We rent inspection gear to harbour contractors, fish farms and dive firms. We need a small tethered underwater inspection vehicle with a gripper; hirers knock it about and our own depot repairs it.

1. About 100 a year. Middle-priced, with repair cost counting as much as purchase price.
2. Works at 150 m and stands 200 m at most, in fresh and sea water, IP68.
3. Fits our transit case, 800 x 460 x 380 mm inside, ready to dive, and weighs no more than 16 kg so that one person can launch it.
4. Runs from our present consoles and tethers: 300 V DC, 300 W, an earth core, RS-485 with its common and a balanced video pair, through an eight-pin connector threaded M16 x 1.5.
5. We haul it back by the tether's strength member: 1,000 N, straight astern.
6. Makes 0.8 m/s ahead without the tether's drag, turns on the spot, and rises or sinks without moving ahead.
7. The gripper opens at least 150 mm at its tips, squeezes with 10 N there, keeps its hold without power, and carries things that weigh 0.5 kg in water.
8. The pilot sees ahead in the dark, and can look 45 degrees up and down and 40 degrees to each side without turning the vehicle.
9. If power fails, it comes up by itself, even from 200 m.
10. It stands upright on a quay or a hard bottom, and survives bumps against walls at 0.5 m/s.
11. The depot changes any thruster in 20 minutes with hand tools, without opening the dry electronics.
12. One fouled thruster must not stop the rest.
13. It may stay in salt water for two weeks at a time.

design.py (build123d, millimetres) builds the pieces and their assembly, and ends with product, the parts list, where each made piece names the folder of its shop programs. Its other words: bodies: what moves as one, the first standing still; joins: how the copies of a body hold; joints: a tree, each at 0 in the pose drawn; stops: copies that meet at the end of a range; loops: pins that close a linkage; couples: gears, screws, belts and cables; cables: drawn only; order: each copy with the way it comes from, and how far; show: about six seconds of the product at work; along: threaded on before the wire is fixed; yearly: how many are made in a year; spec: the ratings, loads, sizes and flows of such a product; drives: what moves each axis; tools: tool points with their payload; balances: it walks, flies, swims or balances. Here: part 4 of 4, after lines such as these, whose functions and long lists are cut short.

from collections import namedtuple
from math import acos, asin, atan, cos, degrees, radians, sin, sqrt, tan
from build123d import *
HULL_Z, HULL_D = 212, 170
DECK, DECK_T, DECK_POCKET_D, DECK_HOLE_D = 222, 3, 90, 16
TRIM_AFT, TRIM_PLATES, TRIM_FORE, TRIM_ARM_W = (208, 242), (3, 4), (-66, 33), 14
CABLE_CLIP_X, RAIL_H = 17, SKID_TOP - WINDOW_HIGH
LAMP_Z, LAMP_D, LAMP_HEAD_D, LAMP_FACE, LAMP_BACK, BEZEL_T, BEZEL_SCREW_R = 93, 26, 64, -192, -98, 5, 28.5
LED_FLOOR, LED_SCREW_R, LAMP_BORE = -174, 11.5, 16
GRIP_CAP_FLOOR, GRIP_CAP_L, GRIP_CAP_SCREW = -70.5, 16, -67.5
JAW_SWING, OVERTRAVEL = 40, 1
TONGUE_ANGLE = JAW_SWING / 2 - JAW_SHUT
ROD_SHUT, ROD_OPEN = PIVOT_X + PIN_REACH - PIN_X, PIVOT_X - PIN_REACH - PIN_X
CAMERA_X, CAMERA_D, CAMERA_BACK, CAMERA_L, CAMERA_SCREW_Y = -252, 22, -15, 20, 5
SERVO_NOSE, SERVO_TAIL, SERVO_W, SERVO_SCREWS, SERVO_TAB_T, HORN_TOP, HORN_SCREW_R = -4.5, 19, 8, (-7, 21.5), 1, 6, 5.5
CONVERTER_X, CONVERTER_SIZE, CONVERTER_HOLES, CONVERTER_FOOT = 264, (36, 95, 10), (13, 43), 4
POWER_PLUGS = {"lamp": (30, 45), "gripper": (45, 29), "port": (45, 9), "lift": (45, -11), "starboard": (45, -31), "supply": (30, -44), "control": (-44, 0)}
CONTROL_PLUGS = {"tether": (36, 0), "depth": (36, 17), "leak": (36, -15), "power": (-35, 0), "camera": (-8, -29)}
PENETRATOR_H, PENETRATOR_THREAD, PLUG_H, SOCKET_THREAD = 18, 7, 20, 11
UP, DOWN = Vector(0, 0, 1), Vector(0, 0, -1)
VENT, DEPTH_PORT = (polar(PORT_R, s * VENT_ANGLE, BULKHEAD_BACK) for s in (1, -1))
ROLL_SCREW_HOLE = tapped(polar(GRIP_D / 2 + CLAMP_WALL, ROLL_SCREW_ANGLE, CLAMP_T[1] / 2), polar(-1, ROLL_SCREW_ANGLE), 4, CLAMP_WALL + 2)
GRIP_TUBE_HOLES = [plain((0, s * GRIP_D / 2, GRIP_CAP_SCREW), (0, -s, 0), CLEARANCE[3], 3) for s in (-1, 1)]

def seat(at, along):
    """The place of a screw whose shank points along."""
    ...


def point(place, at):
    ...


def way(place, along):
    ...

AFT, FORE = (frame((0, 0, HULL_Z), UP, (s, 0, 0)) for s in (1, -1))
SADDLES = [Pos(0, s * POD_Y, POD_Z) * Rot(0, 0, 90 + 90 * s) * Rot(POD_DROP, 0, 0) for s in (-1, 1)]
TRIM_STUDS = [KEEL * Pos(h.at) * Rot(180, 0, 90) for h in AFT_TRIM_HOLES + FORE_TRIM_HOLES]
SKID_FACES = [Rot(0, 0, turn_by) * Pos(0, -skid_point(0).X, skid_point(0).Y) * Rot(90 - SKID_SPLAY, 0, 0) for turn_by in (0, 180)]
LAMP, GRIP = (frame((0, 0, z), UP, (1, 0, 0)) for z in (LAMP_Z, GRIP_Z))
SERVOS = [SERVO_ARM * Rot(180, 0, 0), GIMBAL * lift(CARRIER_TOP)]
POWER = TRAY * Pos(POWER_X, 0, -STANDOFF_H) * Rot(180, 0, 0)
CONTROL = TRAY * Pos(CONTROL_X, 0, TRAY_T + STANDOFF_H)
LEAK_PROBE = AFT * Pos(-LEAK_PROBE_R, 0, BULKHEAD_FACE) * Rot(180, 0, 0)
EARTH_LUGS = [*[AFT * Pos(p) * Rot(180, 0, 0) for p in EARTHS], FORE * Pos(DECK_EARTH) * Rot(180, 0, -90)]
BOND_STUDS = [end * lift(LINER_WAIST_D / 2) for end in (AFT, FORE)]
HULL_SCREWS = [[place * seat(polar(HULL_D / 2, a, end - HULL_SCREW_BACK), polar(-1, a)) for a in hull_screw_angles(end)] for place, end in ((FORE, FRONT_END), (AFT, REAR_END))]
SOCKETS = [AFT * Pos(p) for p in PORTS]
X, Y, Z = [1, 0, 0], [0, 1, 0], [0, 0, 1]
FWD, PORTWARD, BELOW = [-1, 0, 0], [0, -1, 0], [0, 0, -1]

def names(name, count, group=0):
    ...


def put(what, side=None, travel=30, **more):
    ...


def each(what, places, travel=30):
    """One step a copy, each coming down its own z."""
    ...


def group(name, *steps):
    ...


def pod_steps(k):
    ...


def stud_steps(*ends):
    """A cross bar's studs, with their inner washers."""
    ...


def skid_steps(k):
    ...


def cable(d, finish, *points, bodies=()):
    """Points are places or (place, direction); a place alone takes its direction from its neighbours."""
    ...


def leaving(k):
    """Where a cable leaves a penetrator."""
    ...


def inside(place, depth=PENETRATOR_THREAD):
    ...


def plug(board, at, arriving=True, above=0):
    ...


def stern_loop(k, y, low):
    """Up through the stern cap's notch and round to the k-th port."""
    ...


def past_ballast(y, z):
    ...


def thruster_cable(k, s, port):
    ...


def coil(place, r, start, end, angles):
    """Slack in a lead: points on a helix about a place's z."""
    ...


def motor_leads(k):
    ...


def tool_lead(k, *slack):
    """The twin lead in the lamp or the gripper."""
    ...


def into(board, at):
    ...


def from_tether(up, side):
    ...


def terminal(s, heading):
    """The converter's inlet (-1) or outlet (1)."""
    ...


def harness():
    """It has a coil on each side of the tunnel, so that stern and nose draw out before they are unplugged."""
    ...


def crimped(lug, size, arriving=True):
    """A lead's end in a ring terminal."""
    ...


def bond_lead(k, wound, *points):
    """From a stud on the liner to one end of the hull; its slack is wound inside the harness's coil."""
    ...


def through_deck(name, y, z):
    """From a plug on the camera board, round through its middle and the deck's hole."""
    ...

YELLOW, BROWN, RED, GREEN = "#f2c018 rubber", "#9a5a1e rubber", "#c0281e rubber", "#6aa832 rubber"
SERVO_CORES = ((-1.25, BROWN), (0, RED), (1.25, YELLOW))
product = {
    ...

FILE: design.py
    # Rails: 300 V DC 1.0 A from the tether socket; 200 m of 0.75 mm2 cores drop 9 V. The converter isolates it and gives 24 V 15 A, of which all loads at their limits would take 12.5 A; the controller holds them at 10.8 A. The tether's earth core ends on the bulkhead.
    # Green leads bond the bulkhead to the midsection, and that to the front ring, so the hull is earthed as one and shares the anodes of bulkhead and keel. Each pod and the gripper has its own anode.
    # Braking: at 26.5 V a chopper on the power board, behind a 4 A slow fuse, puts 9.5 A into two resistors for the 50 ms of a stop.
    # From the 24 V, by a 1 A fuse on the power board and the ribbon: 12 V 1 A (camera) and 5 V 2 A (logic, servos, sensors) on the control board; 3.3 V (compass, accelerometer) on the camera board.
    # Thrusters, 3 A each: a DRV8874 limited to 3.6 A, which is the 0.42 N m peak, a 5 A fuse, a socket and a yellow cable each. Gripper motor, 0.5 A: a DRV8874 limited to 0.65 A, which is the 450 N peak, a 1 A fuse, brown cable.
    # The controller reads all four currents and switches off a motor that stays at its limit for a second; it throttles the thrusters, those below their own limit first, to hold all loads together at 10.8 A. Lamp, 0.85 A: a 1 A fuse, its own 12 V converter and a dimming MOSFET, brown cable.
    # Servos, camera and compass: camera board, by the harness beside the tunnel. Depth sensor and leak probe: control board. RS-485 with its common, and video from a balanced line driver: tether socket to control board; no motor current flows in them.
    # The stop switch, the supply's fuse and its insulation monitor are in the console; the controller disables all bridges 0.5 s after the last command.
    "cables": [
        thruster_cable(0, -1, 2), thruster_cable(1, 1, 4),
        cable(7, YELLOW, leaving(2), ((46, 36, 58), Z), ((54, 39, 84), (0.5, 0, 1)), (100, 37, 108), *past_ballast(34, 108), *stern_loop(3, 0, 112)),
        cable(5, BROWN, leaving(3), (-58, -10, 95), (-36, -32, 104), ((CABLE_CLIP_X, -47, 108.5), X), ((170, -47, 110), X), past_ballast(-37, 115)[1], *stern_loop(0, -19.5, 114)),
        cable(5, BROWN, leaving(4), ((-30, -5, 60), (0, -0.4, 1)), (-22, -34, 90), ((CABLE_CLIP_X, -48, 103), X), ((170, -48, 104), X), past_ballast(-34, 106)[1], *stern_loop(1, -14.3, 113)),
        *[lead for k in range(3) for lead in motor_leads(k)],
        tool_lead(3, *coil(LAMP, 5, LAMP_BACK - 20, LED_FLOOR + 18, range(0, 721, 90))), tool_lead(4, *coil(GRIP, 8, GRIP_CAP_FLOOR - 3, GRIP_CAP_FLOOR - 4, range(0, 271, 90))),
        *[cable(4, RED, inside(place, SOCKET_THREAD), inside(place, SOCKET_THREAD + 3), *into(POWER, POWER_PLUGS[name])) for place, name in zip(SOCKETS, ("lamp", "gripper", "port", "lift", "starboard"))],
        cable(3, RED, from_tether(0, 3), (274, -24, HULL_Z + 34), terminal(-1, BELOW)),
        cable(2, GREEN, from_tether(-3, -1), (282, 8, HULL_Z + 40), crimped(EARTH_LUGS[0], 4)),
        bond_lead(0, 720, (160, -4, HULL_Z + 46), ((250, -12, HULL_Z + 50), X), ((282, -15, HULL_Z + 48), X)), bond_lead(1, 540, (-140, 12, HULL_Z - 44), ((-206, 23, HULL_Z - 35), FWD)),
        cable(4, RED, terminal(1, Z), ((CONVERTER_X - 2, 53, HULL_Z + 24), Y), ((CONVERTER_X - 8, 62, HULL_Z), BELOW), (244, 53, HULL_Z - 30), *into(POWER, POWER_PLUGS["supply"])),
        cable(3, "grey rubber", from_tether(2, -1), *into(CONTROL, CONTROL_PLUGS["tether"])),
        cable(3, "grey rubber", inside(AFT * Pos(DEPTH_PORT), SOCKET_THREAD), *into(CONTROL, CONTROL_PLUGS["depth"])),
        cable(1.5, "grey rubber", (point(LEAK_PROBE, (3, -6, 1)), Z), ((288, -20, HULL_Z - 12), Z), ((286, -21, HULL_Z + 14), Z), ((268, -15, HULL_Z + 32), FWD), *into(CONTROL, CONTROL_PLUGS["leak"])),
        cable(2, "grey rubber", plug(CONTROL, CONTROL_PLUGS["power"], False), ((148, 0, HULL_Z + 26), FWD), ((133, 0, HULL_Z), BELOW), ((142, 0, HULL_Z - 24), X), plug(POWER, POWER_PLUGS["control"])),
        cable(5, "grey rubber", *harness()),
        *[cable(1.2, colour, *through_deck("tilt", 4, up), ((-DECK - 4.5, 12, HULL_Z + 8 + up), (0, 1, 0.5)), ((-DECK - 8, 24, HULL_Z + 14 + up), (-0.3, 1, 0)), (point(SERVOS[0], (SERVO_TAIL - 3, -SERVO_W / 2, 1 - up)), BELOW))
          for up, colour in SERVO_CORES],
        *[cable(1.2, colour, *through_deck("pan", side, 4), (point(SERVOS[1], (SERVO_TAIL, side, -11)), FWD), bodies=["camera"]) for side, colour in SERVO_CORES],
        cable(1.5, RED, *through_deck("camera", -2, -3), ((CAMERA_X + 8, -1, HULL_Z - 9), FWD), ((CAMERA_X + CAMERA_BACK, 0, HULL_Z), FWD), bodies=["camera", "camera"]),
    ],
    "order": [
        group("midsection", put("Hull sleeve-1"), put("Tunnel liner-1", Z, 180), put("Handle-1", Z), *[put(name, way(p, PORTWARD)) for name, p in zip(names("Pod saddle", 2), SADDLES)], put(names("Skid lug", 4), BELOW),
              put(names("Keel stud", 4), BELOW), *each(names("Bond stud", 2), BOND_STUDS, 90)),
        group("keel", put("Thruster collar-1"), put("Keel web-1", X), put("Keel web-2", FWD), put("Keel-1", X), put("Fore keel-1", FWD), put(names("Trim stud", len(TRIM_STUDS)), Z, 45)),
        put("@midsection"), *[step for piece in ("Bond lug", "Bond washer", "Bond nut") for step in each(names(piece, 2), BOND_STUDS, 90)],
        put(names("Hull O-ring", 2), X), put(names("Hull O-ring", 2, 1), FWD), put(names("Saddle screw", 2), Z, 12),
        put("Front tube-1", FWD), put(names("Flange washer", 4), FWD, 70), put(names("Flange screw", 4), FWD, 90),
        put("Rear tube-1", X), put(names("Flange washer", 4, 1), X, 180), put(names("Flange screw", 4, 1), X, 200), put("Stiffening ring-1", X, 120),
        *[step for k in range(3) for step in pod_steps(k)],
        put("@pod 3", BELOW, 170), put(names("Keel washer", 4), BELOW), put(names("Keel nut", 4), BELOW),
        put("@pod 1", PORTWARD, 40), put(names("Pod clip", 2), in_place="threaded"), put("@pod 2", Y, 40), put(names("Pod clip", 2, 1), in_place="threaded"),
        group("camera", put("Camera carrier-1"), put("Camera-1", FWD), put(names("Camera screw", 2), X, 45), put(["Servo-2", "Servo horn-2"], Z), put(names("Servo screw", 2, 1), Z, 12)),
        group("gimbal", put("Servo arm-1"), put(["Servo-1", "Servo horn-1"], PORTWARD), put(names("Servo screw", 2), PORTWARD, 12), put("Camera cradle-1", PORTWARD, 12), put(names("Horn screw", 2), PORTWARD, 12),
              put("Gimbal bush-2", Z, 8), put("@camera", FWD, 45), put(names("Horn screw", 2, 1), Z, 12), put("Gimbal screw-2", BELOW, 12)),
        group("pivot arm", put("Pivot arm-1"), put("Gimbal bush-1", Y, 12)),
        group("nose", put("Front ring-1"), put(names("Hull O-ring", 2, 2), X), put("Dome O-ring-1", FWD), put("@gimbal", FWD), put("@pivot arm", PORTWARD, 12), put("Gimbal screw-1", PORTWARD, 12),
              put(names("Arm screw", 4), FWD, 50), put("Earth lug-3", X, 60), put("Earth screw-3", X, 60),
              put(names("Spacer", 4), X, 60), put("Camera board-1", X, 60), put(names("Board screw", 4, 2), X, 60), put("Dome-1", FWD, 90), put("Nose cone-1", FWD, 110)),
        put("@nose", FWD, 60), *each(names("Hull screw", 11)[:5], HULL_SCREWS[0], 22),
        group("tray", put("Tray-1"), put("Converter-1", Z), put(names("Converter screw", 4), Z, 15)),
        group("stern", put("Rear bulkhead-1"), put(names("Hull O-ring", 2, 3), FWD, 40), put(["Lamp socket-1", "Gripper socket-1", *names("Cable socket", 3), "Vent plug-1", "Depth sensor-1", "Tether socket-1"], X, 45),
              put("Eye bolt-1", X, 45), put(names("Anode", 2, 1), X, 45), put(names("Anode screw", 2, 1), X, 45),
              put(["Leak probe-1", *names("Earth lug", 2)], FWD), put(names("Earth screw", 2), FWD), put("@tray", FWD), put(names("Tray screw", 2), FWD),
              put([*names("Standoff", 4), "Thermal pad-1"], BELOW, 12), put("Power board-1", BELOW, 12), put(names("Board screw", 4), BELOW, 12),
              put(names("Standoff", 4, 1), Z, 12), put("Control board-1", Z, 12), put(names("Board screw", 4, 1), Z, 12)),
        put("@stern", X, 170), *each(names("Hull screw", 11)[5:], HULL_SCREWS[1], 22), put("Stern cap-1", X), put(names("Cap washer", 6), X, 40), put(names("Cap screw", 6), X, 60),
        group("LED", put("LED module-1"), put("Lead plug-4", X)),
        group("lamp", put("Lamp body-1"), put("Penetrator-4", X), put("@LED", FWD), put(names("LED screw", 2), FWD), put("Reflector-1", FWD), put("Lens O-ring-1", FWD), put("Lens-1", FWD), put("Lamp bezel-1", FWD),
              put(names("Bezel screw", 4), FWD)),
        group("lead screw", put("Lead screw-1"), put(["Screw bearing inner-1", "Screw bearing outer-1"], FWD, 40), put("E clip-1", BELOW, 20)),
        group("gripper drive", put("Motor carrier-1"), put(["Gripper motor-1", "Gripper motor shaft-1"], X), put(names("Gripper motor screw", 2), FWD)),
        group("clevis", put("Clevis-1"), put(names("Clevis pin", 2), Z, 20)),
        group("neck", put("Gripper neck-1"), put(names("Rod O-ring", 2), FWD), put("Rod bush-1", FWD), put("Gripper O-ring-1", X)),
        group("gripper cap", put("Gripper cap-1"), put("Gripper O-ring-2", FWD), put("Penetrator-5", X)),
        *[group(f"jaw {n}", put(f"Jaw-{n}"), put(f"Pivot bush-{n}", Z), put(f"Thrust washer-{2 * n - 1}", Z), put(f"Thrust washer-{2 * n}", BELOW)) for n in (1, 2)],

        group("gripper", put("Gripper head-1"), put("@clevis", Y, 50), put("Push rod-1", X), put("Rod pin-1", Y, 45), put("@neck", X, 40), put("Neck screw-1", PORTWARD),
              *[put(what, X, 60) for what in ("Buffer-1", "Buffer shim-1", "@lead screw", "Buffer shim-2", "Buffer-2", "Buffer shim-3", "@gripper drive")],
              put("Gripper tube-1", X, 100), put("Lead plug-5", X), put("@gripper cap", X), put("Anode-2", BELOW), put("Anode screw-2", BELOW),
              *[put(f"@jaw {n}", (-sin(radians(TONGUE_ANGLE)), s * cos(radians(TONGUE_ANGLE)), 0), 40) for n, s in ((1, 1), (2, -1))], put(names("Pivot screw", 2), Z, 45),
              put("Front clamp-1", X, 110), put("Rear clamp-1", X, 90), *each(names("Gripper cap screw", 2), [GRIP * seat(h.at, h.along) for h in GRIP_TUBE_HOLES], 12),
              put("Roll screw-1", way(GRIP, -ROLL_SCREW_HOLE.along), 12), put(names("Pinch screw", 4), PORTWARD), put("@lamp", FWD, 90), put(names("Lamp set screw", 2), Y, 12),
              put("Front bar-1", Y, 80), put("Bar screw-1", X)),
        group("undercarriage", put("@gripper"), *stud_steps(0, 3)),
        group("rear bar", put("Rear bar-1"), *stud_steps(1, 2)),
        put("@undercarriage", BELOW), *skid_steps(0), put("@rear bar", way(SKID_FACES[0], DOWN)), *skid_steps(1),
        *[put(names(piece, 2, k), way(face, UP), 20) for k, face in enumerate(SKID_FACES) for piece in ("Bar sleeve", "Bar washer", "Bar nut")], put("Cable clip-1", in_place="threaded"),
        put(["Lamp plug-1", "Gripper plug-1", *names("Cable plug", 3)], X, 50),
        *[put(what, BELOW, 50) for what in (*names("Trim weight", sum(TRIM_PLATES)), "Anode-1", "Anode screw-1", *[names(piece, len(TRIM_STUDS)) for piece in ("Trim washer", "Trim nut")])],
    ],
    "show": [
        {"move": {"lift propeller": 720, "camera tilt": -40, "grip": ROD_OPEN}, "seconds": 1.5},
        {"light": True, "move": {"port propeller": 540, "starboard propeller": 540, "camera pan": 40}, "seconds": 1.2},
        {"move": {"port propeller": 1080, "starboard propeller": -360, "camera pan": -40}, "seconds": 1.3},
        {"move": {"grip": ROD_SHUT, "camera pan": 0}, "seconds": 1.2},
        {"move": {"lift propeller": 0, "camera tilt": 25}, "seconds": 1.2},
    ],
    # Working depth 150 m, 200 m at most. It displaces 14.2 litres: in fresh water it floats level with 2 N to spare, of which the hull's creep takes 1.2 N at 200 m. Its centre of buoyancy lies 21 mm above its centre of mass.
    # The grip's work is a moment at each jaw's pivot, 1500 N mm; the rod's rated 300 N on levers of 14 give 2100 before friction.
    "spec": {"grams": 13600, "size": [720, 410, None], "volts": 300, "watts": 300, "ip": 68,
             "work": [{"drive": "grip", "by": "motor", "out": "starboard jaw", "travel": JAW_SWING, "newtons": 1500, "rated": 300}], "loads": [{"on": "Eye bolt-1", "newtons": 1000, "way": X}]},
}
